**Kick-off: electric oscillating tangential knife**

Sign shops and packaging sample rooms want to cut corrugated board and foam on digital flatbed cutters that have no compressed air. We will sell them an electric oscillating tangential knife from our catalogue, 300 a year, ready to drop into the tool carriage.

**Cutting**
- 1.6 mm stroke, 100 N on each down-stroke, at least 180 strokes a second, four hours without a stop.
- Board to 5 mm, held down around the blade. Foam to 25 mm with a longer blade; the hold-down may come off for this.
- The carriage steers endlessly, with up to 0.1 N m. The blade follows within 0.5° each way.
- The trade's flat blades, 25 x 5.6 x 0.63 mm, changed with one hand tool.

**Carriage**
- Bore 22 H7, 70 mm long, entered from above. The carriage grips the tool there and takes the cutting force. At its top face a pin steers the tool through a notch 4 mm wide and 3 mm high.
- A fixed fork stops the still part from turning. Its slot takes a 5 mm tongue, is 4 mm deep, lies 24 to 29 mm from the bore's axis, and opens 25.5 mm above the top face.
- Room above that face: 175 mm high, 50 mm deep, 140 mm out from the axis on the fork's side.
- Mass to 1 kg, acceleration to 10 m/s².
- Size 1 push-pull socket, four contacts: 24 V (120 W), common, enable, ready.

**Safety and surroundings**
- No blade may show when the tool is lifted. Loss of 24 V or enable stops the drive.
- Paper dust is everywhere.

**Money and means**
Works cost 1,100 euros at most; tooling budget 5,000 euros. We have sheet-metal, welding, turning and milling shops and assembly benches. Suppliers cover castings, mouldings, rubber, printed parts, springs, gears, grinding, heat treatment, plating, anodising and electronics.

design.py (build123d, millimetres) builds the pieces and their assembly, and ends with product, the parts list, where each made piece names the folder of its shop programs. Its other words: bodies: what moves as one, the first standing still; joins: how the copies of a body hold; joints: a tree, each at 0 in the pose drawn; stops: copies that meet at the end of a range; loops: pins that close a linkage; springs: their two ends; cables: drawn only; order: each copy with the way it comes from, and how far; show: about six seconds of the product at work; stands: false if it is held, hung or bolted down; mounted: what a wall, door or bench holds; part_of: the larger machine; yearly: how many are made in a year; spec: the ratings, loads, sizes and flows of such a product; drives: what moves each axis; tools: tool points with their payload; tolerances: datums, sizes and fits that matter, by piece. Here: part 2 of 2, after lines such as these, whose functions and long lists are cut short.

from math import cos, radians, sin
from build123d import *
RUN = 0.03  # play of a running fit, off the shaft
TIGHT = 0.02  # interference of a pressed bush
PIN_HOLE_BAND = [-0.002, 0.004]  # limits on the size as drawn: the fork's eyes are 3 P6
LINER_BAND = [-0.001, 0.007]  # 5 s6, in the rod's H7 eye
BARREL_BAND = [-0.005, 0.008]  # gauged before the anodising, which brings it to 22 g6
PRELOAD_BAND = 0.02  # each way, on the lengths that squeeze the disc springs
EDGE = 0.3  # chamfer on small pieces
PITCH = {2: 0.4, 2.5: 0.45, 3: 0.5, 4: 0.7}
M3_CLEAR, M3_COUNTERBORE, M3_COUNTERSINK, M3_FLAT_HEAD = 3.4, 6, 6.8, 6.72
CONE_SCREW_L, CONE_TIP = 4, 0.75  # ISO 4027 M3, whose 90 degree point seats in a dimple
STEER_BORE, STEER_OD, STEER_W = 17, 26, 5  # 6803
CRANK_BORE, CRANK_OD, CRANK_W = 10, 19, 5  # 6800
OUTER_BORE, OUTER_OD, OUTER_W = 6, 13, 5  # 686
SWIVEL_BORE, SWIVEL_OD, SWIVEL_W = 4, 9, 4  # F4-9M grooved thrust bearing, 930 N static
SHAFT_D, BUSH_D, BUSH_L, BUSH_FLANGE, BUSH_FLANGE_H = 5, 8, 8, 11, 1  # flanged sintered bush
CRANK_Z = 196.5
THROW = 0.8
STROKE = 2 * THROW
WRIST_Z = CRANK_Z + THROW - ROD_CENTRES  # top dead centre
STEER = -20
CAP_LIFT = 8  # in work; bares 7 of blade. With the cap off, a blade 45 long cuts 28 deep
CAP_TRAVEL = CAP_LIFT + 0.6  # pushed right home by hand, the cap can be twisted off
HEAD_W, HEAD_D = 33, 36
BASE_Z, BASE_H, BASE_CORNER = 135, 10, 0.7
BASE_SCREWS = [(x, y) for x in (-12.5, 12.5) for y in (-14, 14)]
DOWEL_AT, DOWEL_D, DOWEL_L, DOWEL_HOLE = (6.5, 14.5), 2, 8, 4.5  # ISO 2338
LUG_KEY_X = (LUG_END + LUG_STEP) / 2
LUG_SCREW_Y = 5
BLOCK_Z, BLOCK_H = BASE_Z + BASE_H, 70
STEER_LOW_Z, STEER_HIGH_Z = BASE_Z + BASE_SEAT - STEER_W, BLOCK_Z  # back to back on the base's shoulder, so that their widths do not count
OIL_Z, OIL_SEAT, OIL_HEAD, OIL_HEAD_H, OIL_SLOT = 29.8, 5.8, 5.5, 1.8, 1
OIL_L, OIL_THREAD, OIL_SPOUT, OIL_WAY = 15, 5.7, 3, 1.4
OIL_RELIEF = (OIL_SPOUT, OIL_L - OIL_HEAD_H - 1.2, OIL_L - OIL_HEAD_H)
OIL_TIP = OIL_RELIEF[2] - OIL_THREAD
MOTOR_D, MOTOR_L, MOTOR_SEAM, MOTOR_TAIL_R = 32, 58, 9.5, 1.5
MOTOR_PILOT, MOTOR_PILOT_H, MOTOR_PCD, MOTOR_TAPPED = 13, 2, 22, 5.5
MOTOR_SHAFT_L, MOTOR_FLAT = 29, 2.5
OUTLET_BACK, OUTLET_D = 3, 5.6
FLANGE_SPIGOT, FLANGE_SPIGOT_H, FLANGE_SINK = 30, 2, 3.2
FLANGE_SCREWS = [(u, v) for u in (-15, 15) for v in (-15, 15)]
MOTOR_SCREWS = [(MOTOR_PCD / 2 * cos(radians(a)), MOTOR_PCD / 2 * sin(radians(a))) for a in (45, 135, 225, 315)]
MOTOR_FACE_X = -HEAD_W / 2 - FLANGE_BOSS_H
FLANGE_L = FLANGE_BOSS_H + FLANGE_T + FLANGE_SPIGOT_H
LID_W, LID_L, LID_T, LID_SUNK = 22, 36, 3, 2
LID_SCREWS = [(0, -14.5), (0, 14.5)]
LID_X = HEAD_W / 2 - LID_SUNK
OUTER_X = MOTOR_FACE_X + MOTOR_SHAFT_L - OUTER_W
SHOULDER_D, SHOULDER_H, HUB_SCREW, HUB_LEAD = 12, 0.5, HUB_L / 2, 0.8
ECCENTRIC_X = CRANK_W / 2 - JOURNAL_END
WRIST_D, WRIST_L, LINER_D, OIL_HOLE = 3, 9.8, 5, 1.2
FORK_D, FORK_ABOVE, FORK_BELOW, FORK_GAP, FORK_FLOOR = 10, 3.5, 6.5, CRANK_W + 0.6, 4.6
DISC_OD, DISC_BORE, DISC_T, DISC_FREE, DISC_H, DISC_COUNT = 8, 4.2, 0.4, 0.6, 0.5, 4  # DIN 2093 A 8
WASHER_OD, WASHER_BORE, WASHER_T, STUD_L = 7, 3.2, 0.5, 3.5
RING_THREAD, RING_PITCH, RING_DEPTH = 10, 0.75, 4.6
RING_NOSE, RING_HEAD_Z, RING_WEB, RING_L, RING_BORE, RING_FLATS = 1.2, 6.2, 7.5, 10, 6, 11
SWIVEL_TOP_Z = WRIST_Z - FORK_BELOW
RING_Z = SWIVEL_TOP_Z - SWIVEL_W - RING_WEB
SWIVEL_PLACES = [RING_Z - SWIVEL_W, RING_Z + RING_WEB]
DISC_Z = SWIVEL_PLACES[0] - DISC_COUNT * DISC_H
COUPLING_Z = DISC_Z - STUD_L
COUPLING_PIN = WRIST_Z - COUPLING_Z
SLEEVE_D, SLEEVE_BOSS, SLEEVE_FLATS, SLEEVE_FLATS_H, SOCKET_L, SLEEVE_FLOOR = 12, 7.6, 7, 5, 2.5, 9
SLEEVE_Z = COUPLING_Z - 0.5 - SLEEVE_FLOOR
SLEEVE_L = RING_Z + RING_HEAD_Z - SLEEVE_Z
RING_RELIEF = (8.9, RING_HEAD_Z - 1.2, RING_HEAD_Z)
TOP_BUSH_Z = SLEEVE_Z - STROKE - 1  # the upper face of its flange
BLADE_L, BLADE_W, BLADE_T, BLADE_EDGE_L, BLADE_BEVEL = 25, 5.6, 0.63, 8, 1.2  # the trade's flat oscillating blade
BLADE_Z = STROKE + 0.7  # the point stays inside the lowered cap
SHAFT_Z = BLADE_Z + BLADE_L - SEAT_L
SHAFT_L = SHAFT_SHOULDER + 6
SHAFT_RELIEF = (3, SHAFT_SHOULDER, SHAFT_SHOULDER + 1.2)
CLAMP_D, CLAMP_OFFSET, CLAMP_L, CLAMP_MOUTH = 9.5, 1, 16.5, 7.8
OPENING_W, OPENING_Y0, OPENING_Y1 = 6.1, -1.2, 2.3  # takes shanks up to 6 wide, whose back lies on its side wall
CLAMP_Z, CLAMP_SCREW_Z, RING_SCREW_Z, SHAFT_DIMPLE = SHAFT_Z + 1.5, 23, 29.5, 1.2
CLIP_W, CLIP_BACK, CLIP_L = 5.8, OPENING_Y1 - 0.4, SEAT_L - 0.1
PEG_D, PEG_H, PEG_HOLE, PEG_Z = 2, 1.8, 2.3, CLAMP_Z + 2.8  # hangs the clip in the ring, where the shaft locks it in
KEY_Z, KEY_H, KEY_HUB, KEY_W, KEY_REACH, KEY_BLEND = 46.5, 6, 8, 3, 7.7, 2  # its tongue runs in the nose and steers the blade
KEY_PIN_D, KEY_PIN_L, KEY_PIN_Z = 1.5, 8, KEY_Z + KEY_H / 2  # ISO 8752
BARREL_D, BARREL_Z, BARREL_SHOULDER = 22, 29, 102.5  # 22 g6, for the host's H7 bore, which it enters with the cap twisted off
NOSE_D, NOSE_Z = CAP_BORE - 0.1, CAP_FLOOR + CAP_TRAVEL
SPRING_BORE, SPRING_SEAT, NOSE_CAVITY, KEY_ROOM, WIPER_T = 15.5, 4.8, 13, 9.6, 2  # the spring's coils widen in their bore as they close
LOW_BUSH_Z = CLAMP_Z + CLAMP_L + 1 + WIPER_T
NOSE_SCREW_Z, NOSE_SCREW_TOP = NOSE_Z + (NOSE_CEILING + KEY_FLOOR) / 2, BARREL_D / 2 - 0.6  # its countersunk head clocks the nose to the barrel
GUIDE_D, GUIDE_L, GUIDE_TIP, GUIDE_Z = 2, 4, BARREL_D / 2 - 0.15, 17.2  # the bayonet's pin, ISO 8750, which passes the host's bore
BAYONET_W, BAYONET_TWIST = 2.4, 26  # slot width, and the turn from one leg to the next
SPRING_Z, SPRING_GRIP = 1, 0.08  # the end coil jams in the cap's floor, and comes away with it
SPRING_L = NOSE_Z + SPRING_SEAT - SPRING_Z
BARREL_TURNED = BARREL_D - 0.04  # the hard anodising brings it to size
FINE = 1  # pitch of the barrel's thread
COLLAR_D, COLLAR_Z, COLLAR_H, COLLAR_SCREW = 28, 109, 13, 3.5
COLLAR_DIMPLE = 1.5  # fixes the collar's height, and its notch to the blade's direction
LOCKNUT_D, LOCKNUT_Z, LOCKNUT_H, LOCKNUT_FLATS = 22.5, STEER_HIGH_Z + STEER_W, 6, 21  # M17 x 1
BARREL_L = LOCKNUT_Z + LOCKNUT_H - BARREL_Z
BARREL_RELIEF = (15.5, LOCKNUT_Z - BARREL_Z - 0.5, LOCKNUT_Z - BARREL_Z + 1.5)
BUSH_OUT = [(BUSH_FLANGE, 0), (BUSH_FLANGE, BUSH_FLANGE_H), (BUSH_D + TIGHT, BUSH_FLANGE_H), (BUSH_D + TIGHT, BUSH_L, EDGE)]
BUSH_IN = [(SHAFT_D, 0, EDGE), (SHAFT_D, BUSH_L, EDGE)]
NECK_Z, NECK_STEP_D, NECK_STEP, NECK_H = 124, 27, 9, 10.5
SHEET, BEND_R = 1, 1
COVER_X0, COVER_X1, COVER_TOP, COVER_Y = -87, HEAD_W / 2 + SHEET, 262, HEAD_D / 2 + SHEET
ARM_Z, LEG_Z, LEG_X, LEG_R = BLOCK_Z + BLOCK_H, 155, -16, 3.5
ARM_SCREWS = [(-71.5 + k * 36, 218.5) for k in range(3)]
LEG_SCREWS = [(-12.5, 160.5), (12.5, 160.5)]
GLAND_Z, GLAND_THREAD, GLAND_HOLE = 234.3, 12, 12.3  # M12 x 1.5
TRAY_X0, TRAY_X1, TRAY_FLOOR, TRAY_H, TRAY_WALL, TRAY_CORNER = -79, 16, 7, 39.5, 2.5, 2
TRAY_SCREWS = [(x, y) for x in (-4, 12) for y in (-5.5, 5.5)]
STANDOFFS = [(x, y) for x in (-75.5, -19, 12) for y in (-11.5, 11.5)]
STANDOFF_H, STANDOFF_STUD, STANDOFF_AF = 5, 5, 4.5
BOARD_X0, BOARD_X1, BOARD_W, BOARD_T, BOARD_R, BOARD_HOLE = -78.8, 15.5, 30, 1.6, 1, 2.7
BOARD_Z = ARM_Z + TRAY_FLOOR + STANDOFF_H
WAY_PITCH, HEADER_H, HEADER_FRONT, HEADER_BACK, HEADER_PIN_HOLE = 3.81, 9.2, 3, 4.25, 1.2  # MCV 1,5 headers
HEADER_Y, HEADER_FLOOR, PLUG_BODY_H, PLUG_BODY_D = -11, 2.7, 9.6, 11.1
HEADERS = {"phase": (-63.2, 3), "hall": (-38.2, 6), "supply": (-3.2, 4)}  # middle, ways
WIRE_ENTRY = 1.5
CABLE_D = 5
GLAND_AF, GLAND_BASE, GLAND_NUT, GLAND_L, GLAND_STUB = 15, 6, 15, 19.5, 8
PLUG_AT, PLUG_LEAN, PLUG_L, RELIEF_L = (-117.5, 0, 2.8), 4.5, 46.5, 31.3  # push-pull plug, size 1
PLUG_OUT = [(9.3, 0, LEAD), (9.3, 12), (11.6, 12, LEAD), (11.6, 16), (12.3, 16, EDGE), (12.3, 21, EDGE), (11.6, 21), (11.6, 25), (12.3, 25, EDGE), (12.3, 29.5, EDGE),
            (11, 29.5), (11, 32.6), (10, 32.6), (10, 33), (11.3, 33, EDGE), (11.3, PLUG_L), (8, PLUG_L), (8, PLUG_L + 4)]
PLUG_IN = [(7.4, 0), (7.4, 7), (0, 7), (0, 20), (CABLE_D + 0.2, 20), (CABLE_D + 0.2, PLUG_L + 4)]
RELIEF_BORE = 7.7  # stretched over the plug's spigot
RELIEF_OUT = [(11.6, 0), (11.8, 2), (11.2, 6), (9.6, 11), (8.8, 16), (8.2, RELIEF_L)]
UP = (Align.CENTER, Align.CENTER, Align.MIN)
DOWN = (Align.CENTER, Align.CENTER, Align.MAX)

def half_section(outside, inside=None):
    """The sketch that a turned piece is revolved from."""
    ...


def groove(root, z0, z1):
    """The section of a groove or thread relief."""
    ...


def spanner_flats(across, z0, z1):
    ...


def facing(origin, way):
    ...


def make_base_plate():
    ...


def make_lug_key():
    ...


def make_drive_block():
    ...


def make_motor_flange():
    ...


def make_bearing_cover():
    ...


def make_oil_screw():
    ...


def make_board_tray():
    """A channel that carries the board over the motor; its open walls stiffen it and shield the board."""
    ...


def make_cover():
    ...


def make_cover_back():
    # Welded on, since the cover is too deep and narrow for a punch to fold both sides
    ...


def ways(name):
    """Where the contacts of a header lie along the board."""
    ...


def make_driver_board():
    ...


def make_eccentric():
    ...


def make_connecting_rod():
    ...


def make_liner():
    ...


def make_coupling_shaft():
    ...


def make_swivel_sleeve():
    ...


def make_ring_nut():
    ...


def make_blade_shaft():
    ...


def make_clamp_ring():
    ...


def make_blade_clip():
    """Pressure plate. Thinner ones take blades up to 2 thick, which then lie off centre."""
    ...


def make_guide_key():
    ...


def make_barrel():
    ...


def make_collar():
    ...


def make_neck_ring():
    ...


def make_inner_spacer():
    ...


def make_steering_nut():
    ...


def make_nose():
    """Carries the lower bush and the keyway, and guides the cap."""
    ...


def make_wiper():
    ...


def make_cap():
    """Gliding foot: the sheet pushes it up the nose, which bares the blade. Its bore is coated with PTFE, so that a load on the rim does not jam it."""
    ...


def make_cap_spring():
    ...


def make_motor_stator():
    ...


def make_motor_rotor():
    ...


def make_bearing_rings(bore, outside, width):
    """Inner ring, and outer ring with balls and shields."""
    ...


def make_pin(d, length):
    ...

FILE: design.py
def make_thrust_washers():
    """Shaft washer with cage and balls, and the housing washer above it."""
    washer, track = 1.2, 0.2
    inside, outside = SWIVEL_BORE + 1, SWIVEL_OD - 1
    with BuildPart() as shaft:
        revolve(half_section([(SWIVEL_OD - 0.2, 0), (SWIVEL_OD - 0.2, washer), (outside, washer), (outside, SWIVEL_W - washer + track)],
                             [(SWIVEL_BORE, 0, 0.2), (SWIVEL_BORE, washer), (inside, washer), (inside, SWIVEL_W - washer + track)]), Axis.Z)
    with BuildPart() as housing:
        revolve(half_section([(SWIVEL_OD, SWIVEL_W - washer), (SWIVEL_OD, SWIVEL_W, 0.2)], [(SWIVEL_BORE + 0.2, SWIVEL_W - washer), (SWIVEL_BORE + 0.2, SWIVEL_W)]), Axis.Z)
        revolve(half_section([(outside + RUN, 0), (outside + RUN, SWIVEL_W - washer + track)], [(inside - RUN, 0), (inside - RUN, SWIVEL_W - washer + track)]), Axis.Z, mode=Mode.SUBTRACT)
    return shaft.part, housing.part


def make_disc_spring():
    """As fitted, about its middle plane, with its inner edge down."""
    low, high, land = -DISC_H / 2, DISC_H / 2, 0.2
    inner, outer = DISC_BORE / 2, DISC_OD / 2
    with BuildPart() as disc:
        with BuildSketch(Plane.XZ):
            Polygon((inner, low), (inner + land, low), (outer, high - DISC_T), (outer, high), (outer - land, high), (inner, low + DISC_T), align=None)
        revolve(axis=Axis.Z)
    return disc.part


def make_tube(outside, bore, length):
    with BuildPart() as tube:
        Cylinder(outside / 2, length, align=UP)
        Hole(bore / 2)
    return tube.part


def make_spring_pin(d, length):
    """As fitted."""
    with BuildPart() as pin:
        revolve(half_section([(d, 0, 0.15), (d, length, 0.15)], [(0.6 * d, 0), (0.6 * d, length)]), Axis.Z)
    return pin.part


def make_guide_bush():
    with BuildPart() as bush:
        revolve(half_section(BUSH_OUT, BUSH_IN), Axis.Z)
    return bush.part


def make_blade():
    """Pointed carbide blade, ground on both sides; the edge leads along +x."""
    point, heel = Vector(-BLADE_W / 2, 0, 0), Vector(BLADE_W / 2, 0, BLADE_EDGE_L)
    along = (heel - point).normalized()
    with BuildPart() as blade:
        with BuildSketch(Plane.XZ):
            Polygon((point.X, 0), (heel.X, heel.Z), (heel.X, BLADE_L), (point.X, BLADE_L), align=None)
        extrude(amount=BLADE_T / 2, both=True)
        with BuildSketch(Plane(point, (-along.Z, 0, along.X), along)):
            for side in (-1, 1):
                Polygon(*[(0, side * 0.01), (BLADE_BEVEL, side * BLADE_T / 2), (BLADE_BEVEL, side), (-1, side), (-1, side * 0.01)][::side], align=None)
        extrude(amount=BLADE_L, both=True, mode=Mode.SUBTRACT)
    return blade.part


def hex_socket(across, depth):
    with BuildSketch() as socket:
        RegularPolygon(across / 2, 6, major_radius=False)
    return Solid.extrude(socket.face(), (0, 0, -depth))


def make_cap_screw(d, length):
    """ISO 4762."""
    head, key = {2.5: (4.5, 2), 3: (5.5, 2.5)}[d]
    with BuildPart() as screw:
        revolve(half_section([(d, -length, 0.12 * d), (d, 0), (head, 0), (head, d, 0.09 * d)]), Axis.Z)
        add(Pos(0, 0, d) * hex_socket(key, 0.55 * d), mode=Mode.SUBTRACT)
    return screw.part


def make_cone_screw():
    """ISO 4027, M3; its origin is the apex of its cone."""
    top = CONE_TIP / 2 + CONE_SCREW_L
    with BuildPart() as screw:
        revolve(half_section([(CONE_TIP, CONE_TIP / 2), (3, 3 / 2), (3, top)]), Axis.Z)
        add(Pos(0, 0, top) * hex_socket(1.5, 1.2), mode=Mode.SUBTRACT)
    return screw.part


def make_countersunk_screw(length):
    """ISO 10642, M3."""
    with BuildPart() as screw:
        revolve(half_section([(3, -length, EDGE), (3, (3 - M3_FLAT_HEAD) / 2), (M3_FLAT_HEAD, 0)]), Axis.Z)
        add(hex_socket(2, 1.3), mode=Mode.SUBTRACT)
    return screw.part


def make_set_screw(d, length):
    """ISO 4026."""
    with BuildPart() as screw:
        revolve(half_section([(d, -length, 0.12 * d), (d, 0)]), Axis.Z)
        add(hex_socket(d / 2, 0.39 * d), mode=Mode.SUBTRACT)
    return screw.part


def make_nut(d, across, height):
    with BuildPart() as nut:
        with BuildSketch():
            RegularPolygon(across / 2, 6, major_radius=False)
        extrude(amount=height)
        corner = across / cos(radians(30))
        revolve(half_section([(corner + 0.1, 0, (corner - across) / 2), (corner + 0.1, height, (corner - across) / 2)]), Axis.Z, mode=Mode.INTERSECT)
        Hole(d / 2)
    return nut.part


def make_standoff():
    with BuildPart() as standoff:
        with BuildSketch():
            RegularPolygon(STANDOFF_AF / 2, 6, major_radius=False)
        extrude(amount=STANDOFF_H)
        Cylinder(2.5 / 2, STANDOFF_STUD, align=DOWN)
        with Locations((0, 0, STANDOFF_H)):
            Hole(2.5 / 2, STANDOFF_H - 0.8)
    return standoff.part


def make_header(count):
    length, depth = count * WAY_PITCH + 1.4, HEADER_FRONT + HEADER_BACK
    with BuildPart() as header:
        with Locations((0, (HEADER_BACK - HEADER_FRONT) / 2, 0)):
            Box(length, depth, HEADER_H, align=UP)
            with Locations((0, 0, HEADER_FLOOR)):
                Box(length - 1.6, depth - 1.6, HEADER_H, align=UP, mode=Mode.SUBTRACT)
        with GridLocations(WAY_PITCH, 0, count, 1):
            with Locations((0, 0, -3.4)):
                Box(0.8, 0.8, 11, align=UP)
    return header.part


def make_terminal_plug(count):
    length, depth = count * WAY_PITCH + 0.8, HEADER_FRONT + HEADER_BACK
    with BuildPart() as plug:
        with Locations((0, (HEADER_BACK - HEADER_FRONT) / 2, HEADER_FLOOR)):
            Box(length - 1, depth - 1.6, HEADER_H - HEADER_FLOOR, align=UP)
        with Locations((0, PLUG_BODY_D / 2 - HEADER_FRONT, HEADER_H)):
            Box(length, PLUG_BODY_D, PLUG_BODY_H, align=UP)
        with GridLocations(WAY_PITCH, 0, count, 1):
            Box(0.76, 0.76, 8, align=UP, mode=Mode.SUBTRACT)  # spring contacts, which grip the pins
            with Locations((0, WIRE_ENTRY, HEADER_H + PLUG_BODY_H)):
                Box(2.8, 2.8, 4, align=DOWN, mode=Mode.SUBTRACT)  # wire entries
            with Locations(facing((0, PLUG_BODY_D - HEADER_FRONT, HEADER_H + PLUG_BODY_H / 2), (0, 1, 0))):
                Hole(1.4, 2)  # clamp screws
    return plug.part


def make_gland():
    with BuildPart() as gland:
        with BuildSketch():
            RegularPolygon(GLAND_AF / 2, 6, major_radius=False, rotation=10)
        extrude(amount=GLAND_BASE)
        with BuildSketch(Plane.XY.offset(GLAND_BASE + 0.5)):
            RegularPolygon(GLAND_AF / 2, 6, major_radius=False)
        extrude(amount=GLAND_NUT - GLAND_BASE - 0.5)
        revolve(half_section([(16.6, 0), (16.6, GLAND_NUT, 0.8)]), Axis.Z, mode=Mode.INTERSECT)
        Cylinder(GLAND_AF / 2 - 0.1, GLAND_L, align=UP)
        fillet(gland.edges().group_by(Axis.Z)[-1], GLAND_L - GLAND_NUT - 0.3)
        Cylinder(GLAND_THREAD / 2, GLAND_STUB, align=DOWN)
        Hole(CABLE_D / 2 + 0.1)
    return gland.part


def make_plug():
    with BuildPart() as plug:
        revolve(half_section(PLUG_OUT, PLUG_IN), Axis.Z)
        for band in (16, 25):  # chequered grips
            for k in range(1, 5):
                revolve(groove(11.9, band + k - 0.2, band + k + 0.1), Axis.Z, mode=Mode.SUBTRACT)
            with Locations((0, 0, band)):
                with PolarLocations(6.45, 28):
                    Box(1, 0.35, 5, align=UP, mode=Mode.SUBTRACT)
        spanner_flats(10, 29.5, 32.6)
        with Locations((0, 0, 3.8)):
            with PolarLocations(4.65, 3, start_angle=-75):  # latches in their windows
                Box(1.4, 4.4, 2.6, align=UP, mode=Mode.SUBTRACT)
                with Locations((-0.3, 0, 0.5)):
                    Box(0.9, 3, 1.2, align=UP)
        with Locations((0, 0, 7)):
            with PolarLocations(1.9, 4):  # contacts
                Cylinder(0.45, 5, align=DOWN)
    return plug.part


def make_bend_relief():
    with BuildPart() as relief:
        with BuildSketch(Plane.XZ):
            with BuildLine():
                skin = Spline(*[(d / 2, z) for d, z in RELIEF_OUT])
                Polyline(skin @ 1, (CABLE_D / 2 + 0.1, RELIEF_L), (CABLE_D / 2 + 0.1, 4), (RELIEF_BORE / 2, 4), (RELIEF_BORE / 2, 0), skin @ 0)
            make_face()
        revolve(axis=Axis.Z)
    return relief.part


# ======== Assembly

def on_crank(x, y=0, z=0):
    """On the motor's axis, or y and z off it: the piece's z runs along +x and its y points up."""
    return Location(Plane((x, y, CRANK_Z + z), (0, 1, 0), (1, 0, 0)))


def on_barrel(z):
    return Location((0, 0, z), (0, 0, STEER))


def pointing(origin, way):
    return Location(facing(origin, way))


FLIP = Rot(180, 0, 0)
REAR = [-sin(radians(STEER)), cos(radians(STEER)), 0]  # the barrel's side with notch, nose screw and clamp screw
FRONT = [-v for v in REAR]
PIN_SIDE = [-REAR[1], REAR[0], 0]  # and that with keyway and guide pin
PLUG_PLACE = Location(PLUG_AT, (0, PLUG_LEAN, 0))
BOARD_TOP = BOARD_Z + BOARD_T
COVER_SCREWS = [((x, side * COVER_Y, z), (0, side, 0)) for side in (-1, 1) for x, z in ARM_SCREWS + LEG_SCREWS]

if __name__ == "__main__":
    steer_inner, steer_outer = make_bearing_rings(STEER_BORE, STEER_OD, STEER_W)
    crank_inner, crank_outer = make_bearing_rings(CRANK_BORE, CRANK_OD, CRANK_W)
    end_inner, end_outer = make_bearing_rings(OUTER_BORE, OUTER_OD, OUTER_W)
    swivel_inner, swivel_outer = make_thrust_washers()
    thrust = [Pos(0, 0, SWIVEL_PLACES[0]), Pos(0, 0, SWIVEL_TOP_Z) * FLIP]
    m3x6, m3x8, m3x16, m25x5 = make_cap_screw(3, 6), make_cap_screw(3, 8), make_cap_screw(3, 16), make_cap_screw(2.5, 5)
    countersunk, cone_screw, disc, standoff, bush = make_countersunk_screw(12), make_cone_screw(), make_disc_spring(), make_standoff(), make_guide_bush()
    assembly = Compound(children=[
        Pos(0, 0, BLOCK_Z) * make_drive_block(),  # Drive block-1
        Pos(0, 0, BASE_Z) * make_base_plate(),  # Base plate-1
        Pos(*DOWEL_AT, BLOCK_Z - DOWEL_L / 2) * make_pin(DOWEL_D, DOWEL_L),  # Dowel-1
        *[Pos(x, y, BASE_Z) * FLIP * m3x16 for x, y in BASE_SCREWS],  # Base screw
        Pos(LUG_KEY_X, 0, BASE_Z) * make_lug_key(),  # Lug key-1
        *[Pos(LUG_KEY_X, y, BLOCK_Z) * m3x8 for y in (-LUG_SCREW_Y, LUG_SCREW_Y)],  # Lug screw
        on_crank(MOTOR_FACE_X) * make_motor_stator(),  # Motor stator-1
        on_crank(MOTOR_FACE_X) * make_motor_rotor(),  # Motor rotor-1
        on_crank(MOTOR_FACE_X) * make_motor_flange(),  # Motor flange-1
        *[on_crank(MOTOR_FACE_X + FLANGE_L - FLANGE_SINK, y, z) * m3x8 for y, z in MOTOR_SCREWS],  # Motor screw
        *[on_crank(-HEAD_W / 2, y, z) * FLIP * m3x8 for y, z in FLANGE_SCREWS],  # Flange screw
        on_crank(ECCENTRIC_X) * make_eccentric(),  # Eccentric-1
        pointing((ECCENTRIC_X + HUB_SCREW, -MOTOR_FLAT - 4, CRANK_Z), (0, -1, 0)) * make_set_screw(3, 4),  # Eccentric screw-1
        on_crank(-CRANK_W / 2, 0, THROW) * crank_inner,  # Crank bearing inner-1
        on_crank(-CRANK_W / 2, 0, THROW) * crank_outer,  # Crank bearing outer-1
        on_crank(OUTER_X) * end_inner,  # End bearing inner-1
        on_crank(OUTER_X) * end_outer,  # End bearing outer-1
        on_crank(LID_X + LID_T) * FLIP * make_bearing_cover(),  # Bearing cover-1
        *[on_crank(LID_X + LID_T, y, z) * m3x8 for y, z in LID_SCREWS],  # Bearing cover screw
        pointing((HEAD_W / 2 - OIL_L, 0, BLOCK_Z + OIL_Z), (1, 0, 0)) * make_oil_screw(),  # Oil screw-1
        on_crank(-CRANK_W / 2, 0, THROW) * make_connecting_rod(),  # Connecting rod-1
        on_crank(-CRANK_W / 2, 0, WRIST_Z - CRANK_Z) * make_liner(),  # Liner-1
        on_crank(-WRIST_L / 2, 0, WRIST_Z - CRANK_Z) * make_pin(WRIST_D, WRIST_L),  # Wrist pin-1
        Pos(0, 0, COUPLING_Z) * make_coupling_shaft(),  # Coupling shaft-1
        *[place * swivel_inner for place in thrust],  # Swivel bearing inner
        *[place * swivel_outer for place in thrust],  # Swivel bearing outer
        *[Pos(0, 0, DISC_Z + (k + 0.5) * DISC_H) * Rot(180 * k, 0, 0) * disc for k in range(DISC_COUNT)],  # Disc spring
        Pos(0, 0, DISC_Z - WASHER_T) * make_tube(WASHER_OD, WASHER_BORE, WASHER_T),  # Swivel washer-1
        Pos(0, 0, DISC_Z - WASHER_T) * FLIP * make_nut(3, 5.5, 2.4),  # Swivel nut-1
        on_barrel(RING_Z) * make_ring_nut(),  # Ring nut-1
        on_barrel(SLEEVE_Z) * make_swivel_sleeve(),  # Swivel sleeve-1
        on_barrel(SHAFT_Z) * make_blade_shaft(),  # Blade shaft-1
        on_barrel(KEY_Z) * make_guide_key(),  # Guide key-1
        on_barrel(KEY_PIN_Z) * pointing((0, -KEY_PIN_L / 2, 0), (0, 1, 0)) * make_spring_pin(KEY_PIN_D, KEY_PIN_L),  # Key pin-1
        on_barrel(CLAMP_Z) * Pos(0, CLAMP_OFFSET) * make_clamp_ring(),  # Clamp ring-1
        on_barrel(RING_SCREW_Z) * pointing((0, SHAFT_D / 2 - SHAFT_DIMPLE, 0), (0, 1, 0)) * cone_screw,  # Ring screw-1
        on_barrel(SHAFT_Z) * make_blade_clip(),  # Blade clip-1
        on_barrel(CLAMP_SCREW_Z) * pointing((0, CLIP_BACK + 4, 0), (0, 1, 0)) * make_set_screw(4, 4),  # Clamp screw-1
        on_barrel(BLADE_Z) * Pos((BLADE_W - OPENING_W) / 2, 0) * make_blade(),  # Blade-1
        on_barrel(BARREL_Z) * make_barrel(),  # Barrel-1
        on_barrel(LOW_BUSH_Z) * bush,  # Guide bush-1
        on_barrel(TOP_BUSH_Z) * FLIP * bush,  # Guide bush-2
        on_barrel(COLLAR_Z) * make_collar(),  # Collar-1
        on_barrel(COLLAR_Z + COLLAR_SCREW) * pointing((0, COLLAR_DIMPLE - BARREL_D / 2, 0), (0, -1, 0)) * cone_screw,  # Collar screw-1
        on_barrel(NECK_Z) * make_neck_ring(),  # Neck ring-1
        *[Pos(0, 0, z) * steer_inner for z in (STEER_LOW_Z, STEER_HIGH_Z)],  # Steering bearing inner
        *[Pos(0, 0, z) * steer_outer for z in (STEER_LOW_Z, STEER_HIGH_Z)],  # Steering bearing outer
        Pos(0, 0, STEER_LOW_Z + STEER_W) * make_inner_spacer(),  # Inner spacer-1
        on_barrel(LOCKNUT_Z) * make_steering_nut(),  # Steering nut-1
        on_barrel(NOSE_Z) * make_nose(),  # Nose-1
        on_barrel(NOSE_SCREW_Z) * pointing((0, NOSE_SCREW_TOP, 0), (0, 1, 0)) * make_countersunk_screw(6),  # Nose screw-1
        on_barrel(LOW_BUSH_Z - WIPER_T) * make_wiper(),  # Wiper-1
        on_barrel(SPRING_Z) * make_cap_spring(),  # Cap spring-1
        on_barrel(0) * Rot(0, 0, 90 - BAYONET_TWIST / 2) * make_cap(),  # Cap-1
        on_barrel(GUIDE_Z) * pointing((GUIDE_L - GUIDE_TIP, 0, 0), (-1, 0, 0)) * make_spring_pin(GUIDE_D, GUIDE_L),  # Guide pin-1
        Pos(0, 0, ARM_Z) * make_board_tray(),  # Board tray-1
        *[Pos(x, y, ARM_Z + TRAY_FLOOR - 0.04) * countersunk for x, y in TRAY_SCREWS],  # Tray screw
        *[Pos(x, y, ARM_Z + TRAY_FLOOR) * standoff for x, y in STANDOFFS],  # Standoff
        Pos(0, 0, BOARD_Z) * make_driver_board(),  # Driver board-1
        *[Pos(x, y, BOARD_TOP) * m25x5 for x, y in STANDOFFS],  # Board screw
        Pos(HEADERS["phase"][0], HEADER_Y, BOARD_TOP) * make_header(HEADERS["phase"][1]),  # Phase header-1
        Pos(HEADERS["hall"][0], HEADER_Y, BOARD_TOP) * make_header(HEADERS["hall"][1]),  # Hall header-1
        Pos(HEADERS["supply"][0], HEADER_Y, BOARD_TOP) * make_header(HEADERS["supply"][1]),  # Supply header-1
        Pos(HEADERS["phase"][0], HEADER_Y, BOARD_TOP) * make_terminal_plug(HEADERS["phase"][1]),  # Phase plug-1
        Pos(HEADERS["hall"][0], HEADER_Y, BOARD_TOP) * make_terminal_plug(HEADERS["hall"][1]),  # Hall plug-1
        Pos(HEADERS["supply"][0], HEADER_Y, BOARD_TOP) * make_terminal_plug(HEADERS["supply"][1]),  # Supply plug-1
        Pos(0, 0, 0) * make_cover(),  # Cover-1
        Location(Plane.XZ.offset(-COVER_Y)) * make_cover_back(),  # Cover back-1
        *[pointing(at, way) * m3x6 for at, way in COVER_SCREWS],  # Cover screw
        Location(Plane((COVER_X0, 0, GLAND_Z), (0, 1, 0), (-1, 0, 0))) * make_gland(),  # Gland-1
        Location(Plane((COVER_X0 + SHEET, 0, GLAND_Z), (0, 1, 0), (1, 0, 0))) * make_nut(GLAND_THREAD, 17, 5),  # Gland nut-1
        PLUG_PLACE * make_plug(),  # Tool plug-1
        PLUG_PLACE * Pos(0, 0, PLUG_L) * make_bend_relief(),  # Bend relief-1
    ])


# ======== Product

def made(folder, material, finish, **more):
    return {"folder": folder, "material": material, "finish": finish, **more}


def thread(male, d, pitch, z0, z1, x=0, y=0):
    return {"male": male, "d": d, "pitch": pitch, "from": [x, y, z0], "to": [x, y, z1]}


def copies(name, count):
    return [f"{name}-{k + 1}" for k in range(count)]


def put(names, way, travel):
    return {"put": [names] if isinstance(names, str) else names, "from": way, "travel": travel}


def rings(name, k=1):
    return [f"{name} bearing inner-{k}", f"{name} bearing outer-{k}"]


def cable(d, finish, *stations):
    return {"d": d, "finish": finish, "through": [["head", list(at), list(way)] for at, way in stations]}


ALLOY, STRONG_ALLOY, STAINLESS, STEEL = "aluminium 6061-T6", "aluminium 7075-T6", "stainless steel 303", "alloy steel 42CrMo4"
BRONZE = "phosphor bronze"
GREY, OLIVE, BRIGHT = "#8f8782 anodised aluminium", "#6d685f anodised aluminium", "#d4d5d6 anodised aluminium"
MOTOR = "brushless motor 32 x 58, 24 V 5 A 90 W, 13000 rpm, 13.6 mNm/A, Hall sensors, double shaft"
TORQUE_CONSTANT, RATED_AMPS, LIMIT_AMPS = 0.0136, 5, 7.7
ABOVE, BELOW, LEFT, RIGHT = [0, 0, 1], [0, 0, -1], [-1, 0, 0], [1, 0, 0]
A2 = {"finish": "stainless steel"}

OUTLET_X, OUTLET_Z = MOTOR_FACE_X - MOTOR_L + OUTLET_BACK, CRANK_Z + MOTOR_D / 2 + 0.5
ENTRY_Y, ENTRY_Z = HEADER_Y + WIRE_ENTRY, BOARD_TOP + HEADER_H + PLUG_BODY_H - 2
PLUG_WAY = (sin(radians(PLUG_LEAN)), 0, cos(radians(PLUG_LEAN)))
SUPPLY_FORK, HALL_FORK = (-24, 2, 252), (-58, 3.5, 256)  # where the jackets end
FORK_EYES = [[side * (FORK_GAP + FORK_D) / 4, 0, COUPLING_PIN] for side in (-1, 1)]

product = {
    "name": "Electric oscillating tangential knife",
    "yearly": 300,
    "part_of": "digital flatbed cutter",
    "stands": False,
    # The host carries the tool by its barrel and only steadies the key in a fork; the plug hangs on its cable until it is in the host's socket
    "mounted": ["Lug key-1", "Tool plug-1"],
    "pieces": {
        "Drive block": made("drive_block", ALLOY, "#efeac4 anodised aluminium"),
        "Base plate": made("base_plate", ALLOY, GREY),
        "Lug key": made("lug_key", STAINLESS, "stainless steel"),
        "Motor flange": made("motor_flange", ALLOY, BRIGHT),
        "Bearing cover": made("bearing_cover", ALLOY, GREY),
        "Board tray": made("board_tray", ALLOY, BRIGHT),
        "Cover": made("cover", "stainless steel 304", "brushed stainless steel"),
        "Cover back": made("cover_back", "stainless steel 304", "brushed stainless steel"),
        "Driver board": made("driver_board", "FR4", "green plastic"),
        "Eccentric": made("eccentric", STEEL, "steel"),
        "Oil screw": made("oil_screw", "brass C360", "brass", threads=[thread(True, 4, PITCH[4], OIL_TIP, OIL_RELIEF[1])]),
        "Connecting rod": made("connecting_rod", STRONG_ALLOY, "aluminium"),
        "Liner": made("liner", BRONZE, "bronze"),
        "Coupling shaft": made("coupling_shaft", STEEL, "blackened steel"),

        "Swivel sleeve": made("swivel_sleeve", STRONG_ALLOY, "aluminium", threads=[
            thread(False, 4, PITCH[4], SOCKET_L, SLEEVE_FLOOR), thread(False, RING_THREAD, RING_PITCH, SLEEVE_L, SLEEVE_L - RING_DEPTH)]),
        "Ring nut": made("ring_nut", STRONG_ALLOY, "aluminium", threads=[thread(True, RING_THREAD, RING_PITCH, RING_NOSE, RING_RELIEF[1])]),
        "Blade shaft": made("blade_shaft", "case-hardening steel 16MnCr5", "steel", threads=[thread(True, 4, PITCH[4], SHAFT_L, SHAFT_RELIEF[2])]),
        "Clamp ring": made("clamp_ring", STEEL, "blackened steel"),
        "Blade clip": made("blade_clip", "tool steel O1", "blackened steel"),
        "Barrel": made("barrel", ALLOY, "#4a423c anodised aluminium", threads=[thread(True, STEER_BORE, FINE, BARREL_L, BARREL_RELIEF[2])]),
        "Collar": made("collar", ALLOY, OLIVE),
        "Neck ring": made("neck_ring", ALLOY, OLIVE),
        "Inner spacer": made("inner_spacer", STRONG_ALLOY, "aluminium"),
        "Steering nut": made("steering_nut", STAINLESS, "stainless steel", threads=[thread(False, STEER_BORE, FINE, 0, LOCKNUT_H)]),
        "Nose": made("nose", "stainless steel 420", "stainless steel"),
        "Guide key": made("guide_key", BRONZE, "bronze"),
        "Wiper": made("wiper", "felt", "white felt"),
        "Cap": made("cap", STAINLESS, "polished stainless steel", inside="#26282a paint"),
        "Cap spring": made("cap_spring", "stainless steel 304", "stainless steel"),
        "Motor stator": {"bought": MOTOR, "finish": "#15181c paint", "material": "steel", "grams": 170,
                         "threads": [thread(False, 3, PITCH[3], 0, -MOTOR_TAPPED, x, y) for x, y in MOTOR_SCREWS]},
        "Motor rotor": {"bought": MOTOR, "finish": "steel", "material": "steel", "grams": 50},
        **{f"{name} bearing {ring}": {"bought": f"BEARING {number}"}
           for name, number in (("Steering", 6803), ("Crank", 6800), ("End", 686)) for ring in ("inner", "outer")},
        **{f"Swivel bearing {ring}": {"bought": "thrust ball bearing F4-9M, 4 x 9 x 4", "finish": "steel", "material": "bearing steel 100Cr6", "grams": grams}
           for ring, grams in (("inner", 0.8), ("outer", 0.4))},
        "Disc spring": {"bought": f"disc spring DIN 2093 A 8, free height {DISC_FREE}", "finish": "blackened steel", "material": "spring steel", "grams": 0.11},
        "Guide bush": {"bought": "flanged bush 5 x 8 x 8, oil-filled sintered bronze", "finish": "bronze", "material": "sintered bronze", "grams": 2},
        "Wrist pin": {"bought": "needle roller DIN 5402 3 x 9.8, sort 0/-2, hardened and ground", "finish": "steel", "material": "bearing steel 100Cr6", "grams": 0.54},
        "Blade": {"bought": "oscillating knife blade, solid carbide, 25 x 5.6 x 0.63", "finish": "steel", "material": "tungsten carbide", "grams": 1},
        "Key pin": {"bought": "spring pin ISO 8752 1.5 x 8", "finish": "blackened steel", "material": "spring steel", "grams": 0.07},
        "Guide pin": {"bought": "coiled spring pin ISO 8750 2 x 4", **A2, "material": "stainless spring steel 301", "grams": 0.06},
        "Swivel washer": {"bought": "ISO7089 M3"},
        "Dowel": {"bought": "ISO2338 2x8"},
        "Swivel nut": {"bought": "ISO4032 M3"},
        "Base screw": {"bought": "ISO4762 M3x16", **A2},
        **{f"{name} screw": {"bought": "ISO4762 M3x8", **A2} for name in ("Lug", "Motor", "Flange", "Bearing cover")},
        "Cover screw": {"bought": "ISO4762 M3x6", **A2},
        "Tray screw": {"bought": "ISO10642 M3x12", **A2},
        "Board screw": {"bought": "ISO4762 M2.5x5", **A2},
        "Nose screw": {"bought": "ISO10642 M3x6", **A2},
        "Eccentric screw": {"bought": "ISO4026 M3x4", "finish": "blackened steel"},
        "Clamp screw": {"bought": "ISO4026 M4x4", "finish": "blackened steel"},
        **{f"{name} screw": {"bought": "cone-point set screw ISO 4027 M3 x 4", "finish": "blackened steel", "material": "steel", "grams": 0.15,
                             "threads": [thread(True, 3, PITCH[3], CONE_TIP / 2 + CONE_SCREW_L, 3 / 2)]} for name in ("Collar", "Ring")},
        "Standoff": {"bought": "hexagon spacer M2.5 x 5, male and female", "finish": "brass", "material": "brass", "grams": 0.7, "threads": [
            thread(True, 2.5, PITCH[2.5], 0, -STANDOFF_STUD), thread(False, 2.5, PITCH[2.5], STANDOFF_H, 0.8)]},
        **{f"{name.title()} header": {"bought": f"terminal header MCV 1,5/{count}-G-3.81, 8 A", "finish": "#3f8a55 plastic", "material": "PA6", "grams": 0.3 * count}
           for name, (_, count) in HEADERS.items()},
        **{f"{name.title()} plug": {"bought": f"keyed terminal plug MC 1,5/{count}-ST-3.81, 8 A", "finish": "#3f8a55 plastic", "material": "PA6", "grams": 0.7 * count}
           for name, (_, count) in HEADERS.items()},
        "Gland": {"bought": "cable gland M12 x 1.5 for cables of 3 to 6.5", "finish": "#23262d plastic", "material": "PA6", "grams": 4,
                  "threads": [thread(True, GLAND_THREAD, 1.5, 0, -GLAND_STUB)]},
        "Gland nut": {"bought": "gland locknut M12 x 1.5", "finish": "#23262d plastic", "material": "PA6", "grams": 1, "threads": [thread(False, GLAND_THREAD, 1.5, 0, 5)]},
        "Tool plug": {"bought": "push-pull plug, size 1, 4 contacts, 10 A", "finish": "nickel", "material": "brass", "grams": 20},
        "Bend relief": {"bought": "bend relief boot for a size 1 plug", "finish": "black rubber", "material": "rubber", "grams": 2},
    },
    "tolerances": {
        # The journal's length and the ring nut's web set the swivel's preload.
        "Coupling shaft": {"datums": [[DISC_OD / 2, 0, COUPLING_PIN - FORK_BELOW], FORK_EYES[0], [SWIVEL_BORE / 2, 0, COUPLING_PIN / 2]], "features": [
            *[{"at": eye, "size": PIN_HOLE_BAND, "ra": 0.8} for eye in FORK_EYES], {"at": [WASHER_BORE / 2, 0, STUD_L], "place": PRELOAD_BAND}]},
        "Ring nut": {"datums": [[DISC_OD / 2, 0, RING_WEB], [SWIVEL_OD / 2, 0, RING_L - 1], [0, -RING_FLATS / 2, RING_L - 1]], "features": [
            {"at": [DISC_OD / 2, 0, 0], "place": PRELOAD_BAND}]},
        "Liner": {"features": [{"at": [(LINER_D + TIGHT) / 2, 0, CRANK_W / 2], "size": LINER_BAND, "ra": 0.8}]},
        "Barrel": {"features": [{"at": [BARREL_TURNED / 2, 0, BARREL_SHOULDER / 2], "size": BARREL_BAND, "ra": 0.8}]},
    },
    "bodies": {
        "head": ["Drive block-1"],
        "crank": ["Motor rotor-1", "Eccentric-1", "Eccentric screw-1", "Crank bearing inner-1", "End bearing inner-1"],
        "rod": ["Connecting rod-1", "Crank bearing outer-1", "Liner-1"],
        "coupling": ["Coupling shaft-1", "Wrist pin-1", *copies("Swivel bearing inner", 2), *copies("Disc spring", DISC_COUNT), "Swivel washer-1", "Swivel nut-1"],
        "barrel": ["Barrel-1", *copies("Guide bush", 2), "Collar-1", "Collar screw-1", "Neck ring-1", *copies("Steering bearing inner", 2), "Inner spacer-1",
                   "Steering nut-1", "Nose-1", "Nose screw-1", "Wiper-1", "Guide pin-1"],
        "slide": ["Blade shaft-1", "Swivel sleeve-1", "Ring nut-1", *copies("Swivel bearing outer", 2), "Guide key-1", "Key pin-1",
                  "Clamp ring-1", "Ring screw-1", "Blade clip-1", "Clamp screw-1", "Blade-1"],
        "cap": ["Cap-1", "Cap spring-1"],
    },
    "joins": [
        ["Cover back-1", "Cover-1", "weld"],
        ["Crank bearing inner-1", "Eccentric-1", "press"],
        ["Crank bearing outer-1", "Connecting rod-1", "press"],  # with retaining compound, since the warm rod loses its grip
        ["End bearing outer-1", "Bearing cover-1", "press"],
        ["End bearing inner-1", "Motor rotor-1", "press"],  # a push fit, which comes off with the cover
        ["Steering bearing outer-1", "Base plate-1", "press"],
        ["Liner-1", "Connecting rod-1", "press"],  # oil holes in line, and reamed once more after pressing
        ["Wrist pin-1", "Coupling shaft-1", "press"],  # pressed to the anvil with retaining compound
        ["Guide bush-1", "Nose-1", "press"],
        ["Guide bush-2", "Barrel-1", "press"],
        ["Key pin-1", "Blade shaft-1", "press"],
        ["Guide pin-1", "Nose-1", "press"],
        ["Cap spring-1", "Cap-1", "press"],
        ["Wiper-1", "Nose-1", "glue"],
        *[[f"{name.title()} header-1", "Driver board-1", "solder"] for name in HEADERS],
        *[[f"{name.title()} plug-1", f"{name.title()} header-1", "press"] for name in HEADERS],  # held by spring contacts and latch noses
        # Threadlocker on what turns and slides. The head's screws take it too, and the clamp, ring and oil screws carry a locking patch
        *[[name, on, "glue"] for name, on in (("Swivel nut-1", "Coupling shaft-1"), ("Ring nut-1", "Swivel sleeve-1"), ("Blade shaft-1", "Swivel sleeve-1"),
                                              ("Steering nut-1", "Barrel-1"), ("Nose screw-1", "Nose-1"), ("Eccentric screw-1", "Eccentric-1"), ("Collar screw-1", "Collar-1"))],
        ["Bend relief-1", "Tool plug-1", "press"],
    ],
    "joints": [
        {"name": "motor", "type": "hinge", "on": "head", "moves": "crank", "at": [0, 0, CRANK_Z], "axis": RIGHT},
        {"name": "crank pin", "type": "hinge", "on": "crank", "moves": "rod", "at": [0, 0, CRANK_Z + THROW], "axis": RIGHT},
        {"name": "wrist", "type": "hinge", "on": "rod", "moves": "coupling", "at": [0, 0, WRIST_Z], "axis": RIGHT},
        {"name": "steering", "type": "hinge", "on": "head", "moves": "barrel", "at": [0, 0, BLOCK_Z], "axis": ABOVE},
        {"name": "stroke", "type": "slide", "on": "barrel", "moves": "slide", "at": [0, 0, LOW_BUSH_Z + BUSH_L / 2], "axis": BELOW, "range": [0, STROKE]},
        {"name": "cap lift", "type": "slide", "on": "barrel", "moves": "cap", "at": [0, 0, GUIDE_Z], "axis": ABOVE, "range": [0, CAP_TRAVEL]},
    ],
    "loops": [{"between": ["coupling", "slide"], "at": [0, 0, z + SWIVEL_W / 2], "axis": ABOVE} for z in SWIVEL_PLACES],  # the two swivel bearings
    "stops": [{"joint": "cap lift", "at": 0, "between": ["Cap-1", "Guide pin-1"]}, {"joint": "cap lift", "at": CAP_TRAVEL, "between": ["Cap-1", "Nose-1"]}],
    "springs": [{"copy": "Cap spring-1", "from": ["cap", [0, 0, SPRING_Z]], "to": ["barrel", [0, 0, SPRING_Z + SPRING_L]]}],
    # The host turns the barrel by the collar's notch, so steering has no drive here.
    "drives": [{"joint": "motor", "by": ["Motor stator-1", "Motor rotor-1"], "rated": round(TORQUE_CONSTANT * RATED_AMPS, 3), "peak": round(TORQUE_CONSTANT * LIMIT_AMPS, 3),
                "speed": 13000 * 6, "brake": False}],
    "tools": [{"on": "Blade-1", "at": [0, 0, BLADE_Z], "payload_kg": 0}],
    # +24 V: from the host, 5 A, 7.7 A peak; tool plug, cable, J1, 8 A fuse. The host's emergency stop cuts it.
    # +12 V: U2 from +24 V, 50 mA, for the controller U1 and its gate drive. +5 V: U3 from +12 V, 20 mA, for the Hall sensors and the trimmer.
    # Motor: bridge Q1 to Q6 (35 A each), J2, three phase leads. Hall sensors: J3, five-core cable, to U1.
    # Enable: 24 V from the host on J1.3; an open line stops the motor. There is no brake, encoder or fan.
    # Cut-out: U4 trips a latch when the motor stays over its 5 A, or the bridge is hot; the motor stays off until the host has dropped Enable for 5 s.
    # Ready: J1.4 and the grey core sink the host's input while the tool has power, and open on a trip, so that the host stops its feed. The screen ends on the plug's shell.
    # To lift the cover, the gland is slackened and slides along the cable.
    "cables": [
        cable(CABLE_D, "black rubber",
              ((PLUG_PLACE * Pos(0, 0, 21)).position, PLUG_WAY), ((PLUG_PLACE * Pos(0, 0, PLUG_L + RELIEF_L)).position, PLUG_WAY),
              ((-111.3, 0, 101), ABOVE), ((-112.5, 0, 126), (-0.08, 0, 1)), ((-115.3, 0, 154), (-0.11, 0, 1)), ((-117.8, 0, 190), ABOVE),
              ((-115.7, 0, 217), (0.2, 0, 1)), ((-111.8, 0, 229), (0.55, 0, 1)), ((COVER_X0 - GLAND_L + 1, 0, GLAND_Z), RIGHT),
              ((COVER_X0 + GLAND_STUB + 6, 0, GLAND_Z), RIGHT), ((-48, 2.5, 244), (1, 0, 0.5)), (SUPPLY_FORK, (1, 0, 0.2))),
        *[cable(1.6, colour, (SUPPLY_FORK, (1, 0, 0.2)), ((x - 3.5, ENTRY_Y + 4.5, 255.5), (0.7, -0.7, 0)), ((x, ENTRY_Y, ENTRY_Z + 3), BELOW), ((x, ENTRY_Y, ENTRY_Z), BELOW))
          for x, colour in zip(ways("supply"), ("red plastic", "black plastic", "white plastic", "grey plastic"))],
        *[cable(1.6, colour, ((OUTLET_X + dx, dy, OUTLET_Z), ABOVE), ((OUTLET_X + dx, dy - 1, BOARD_TOP), (0, -0.2, 1)), ((OUTLET_X + dx, -5.5, 240), (0, -0.1, 1)),
                ((OUTLET_X + dx, -6, 248), ABOVE), (((OUTLET_X + dx + x) / 2, -7.5, 253.5 + k), (1, -0.3, 0)), ((x, ENTRY_Y, ENTRY_Z + 3), BELOW), ((x, ENTRY_Y, ENTRY_Z), BELOW))
          for k, (x, (dx, dy), colour) in enumerate(zip(ways("phase"), ((-1.8, -1), (0, -1.8), (1.8, -1)), ("#c0284e plastic", "black plastic", "white plastic")))],
        cable(2.6, "black plastic", ((OUTLET_X, 1.3, OUTLET_Z), ABOVE), ((OUTLET_X - 0.5, 3.2, BOARD_TOP), (0, 0.2, 1)), ((OUTLET_X, 5, 243), ABOVE), (HALL_FORK, RIGHT)),
        *[cable(0.9, colour, (HALL_FORK, RIGHT), ((x - 2, ENTRY_Y + 4, 255), (0.5, -1, -0.1)), ((x, ENTRY_Y, ENTRY_Z + 3), BELOW), ((x, ENTRY_Y, ENTRY_Z), BELOW))
          for x, colour in zip(ways("hall"), ("green plastic", "blue plastic", "red plastic", "grey plastic", "white plastic"))],
    ],
    "order": [
        {"group": "swivel", "steps": [
            {"group": "rod", "steps": [{"put": ["Connecting rod-1"]}, put("Liner-1", LEFT, 10), put(rings("Crank"), LEFT, 10), put("Eccentric-1", LEFT, 14)]},
            {"put": ["Coupling shaft-1"]}, put("@rod", ABOVE, 15), put("Wrist pin-1", RIGHT, 16),
            put(rings("Swivel", 2), BELOW, 25), put("Ring nut-1", BELOW, 25), put(rings("Swivel", 1), BELOW, 12),
            *[put(name, BELOW, 8) for name in copies("Disc spring", DISC_COUNT)[::-1]], put("Swivel washer-1", BELOW, 6), put("Swivel nut-1", BELOW, 6), put("Swivel sleeve-1", BELOW, 22)]},
        # Shaft, key, nose and clamp make one cartridge, which comes out downward for service.
        {"group": "cartridge", "steps": [
            {"group": "nose", "steps": [{"put": ["Nose-1"]}, put("Guide bush-1", BELOW, 36), put("Wiper-1", BELOW, 28)]},
            {"group": "clamp", "steps": [{"put": ["Clamp ring-1"]}, {"put": ["Blade clip-1"], "path": [[v * (PEG_H - 0.35) for v in FRONT], [0, 0, -14]]}]},
            {"put": ["Blade shaft-1"]}, put("Guide key-1", BELOW, 42), put("Key pin-1", REAR, 10), put("@nose", BELOW, 42),
            put("@clamp", BELOW, 25), put(["Ring screw-1", "Clamp screw-1"], REAR, 12)]},
        {"group": "motor", "steps": [{"put": ["Motor stator-1", "Motor rotor-1"]}, put("Motor flange-1", RIGHT, 35), put(copies("Motor screw", 4), RIGHT, 32)]},
        {"group": "bearing cover", "steps": [{"put": ["Bearing cover-1"]}, put(rings("End"), LEFT, 10)]},
        {"group": "board", "steps": [{"put": ["Driver board-1"]}, put([f"{name.title()} header-1" for name in HEADERS], ABOVE, 8)]},
        {"group": "cover", "steps": [{"put": ["Cover-1"]}, put("Cover back-1", [0, 1, 0], 8), put("Gland-1", LEFT, 14), put("Gland nut-1", RIGHT, 10)]},
        {"group": "plug", "steps": [{"put": ["Tool plug-1"]}, put("Bend relief-1", list(PLUG_WAY), 8)]},
        {"put": ["Barrel-1"]},
        put("Guide bush-2", ABOVE, 45), put("Collar-1", ABOVE, 55), put("Collar screw-1", FRONT, 8), put("Neck ring-1", ABOVE, 40),
        {"group": "base", "steps": [{"put": ["Base plate-1"]}, put("Lug key-1", BELOW, 15), put(copies("Lug screw", 2), ABOVE, 12),
                                    put("Dowel-1", ABOVE, 8), put(rings("Steering", 1), BELOW, 15)]},
        put("@base", ABOVE, 30), put("Inner spacer-1", ABOVE, 22), put(rings("Steering", 2), ABOVE, 16), put("Steering nut-1", ABOVE, 10),
        put("@swivel", ABOVE, 35), put("@cartridge", BELOW, 115), put("Nose screw-1", REAR, 10),
        put("Drive block-1", ABOVE, 70), put(copies("Base screw", 4), BELOW, 18),
        # The rod is held through the open chamber while the motor's shaft enters. The eccentric is slid up to the end bearing, and locked last.
        put("@motor", LEFT, 35), put(copies("Flange screw", 4), LEFT, 12), put("@bearing cover", RIGHT, 16), put(copies("Bearing cover screw", 2), RIGHT, 12),
        put("Eccentric screw-1", [0, -1, 0], 20), put("Oil screw-1", RIGHT, 18),
        put("Board tray-1", ABOVE, 10), put(copies("Tray screw", 4), ABOVE, 48), put(copies("Standoff", 6), ABOVE, 42),
        put("@board", ABOVE, 35), put(copies("Board screw", 6), ABOVE, 35), put([f"{name.title()} plug-1" for name in HEADERS], ABOVE, 28),
        put("@cover", ABOVE, 105), put(copies("Cover screw", 10)[:5], [0, -1, 0], 10), put(copies("Cover screw", 10)[5:], [0, 1, 0], 10),
        put("@plug", LEFT, 20),
        # The guide pin goes in once, through the cap's slot; from then on the cap twists on and off by hand, in two steps.
        {"group": "cap", "steps": [{"put": ["Cap-1"]}, put("Cap spring-1", ABOVE, 22)]},
        put("Blade-1", BELOW, 22), put("@cap", BELOW, 22), put("Guide pin-1", PIN_SIDE, 8),
    ],
    "show": [
        {"move": {"motor": 720}, "seconds": 0.8, "steady": True},
        {"move": {"motor": 1440, "cap lift": CAP_LIFT}, "seconds": 0.8, "steady": True},
        {"move": {"motor": 2880, "steering": 180}, "seconds": 1.6, "steady": True},
        {"move": {"motor": 4320, "steering": 360}, "seconds": 1.6, "steady": True},
        {"move": {"motor": 5400, "cap lift": 0}, "seconds": 1.2, "steady": True},
    ],
    "spec": {
        "grams": 850,
        "size": [None, None, COVER_TOP],
        "volts": 24,
        "watts": 120,
        # 100 N on each down-stroke take 25 N mm over a turn; their crest, 80 N mm, lies under the current limit's 105
        "work": [{"drive": "motor", "by": "motor", "out": "stroke", "travel": STROKE, "newtons": 100, "rated": round(1000 * TORQUE_CONSTANT * RATED_AMPS)}],
        "loads": [{"on": "Blade-1", "newtons": 130, "way": ABOVE},  # cutting at the current limit
                  {"on": "Blade shaft-1", "newtons": 110, "way": BELOW}],  # the slide's own mass, a little above the motor's idle speed of 16,800 rpm
    },
}
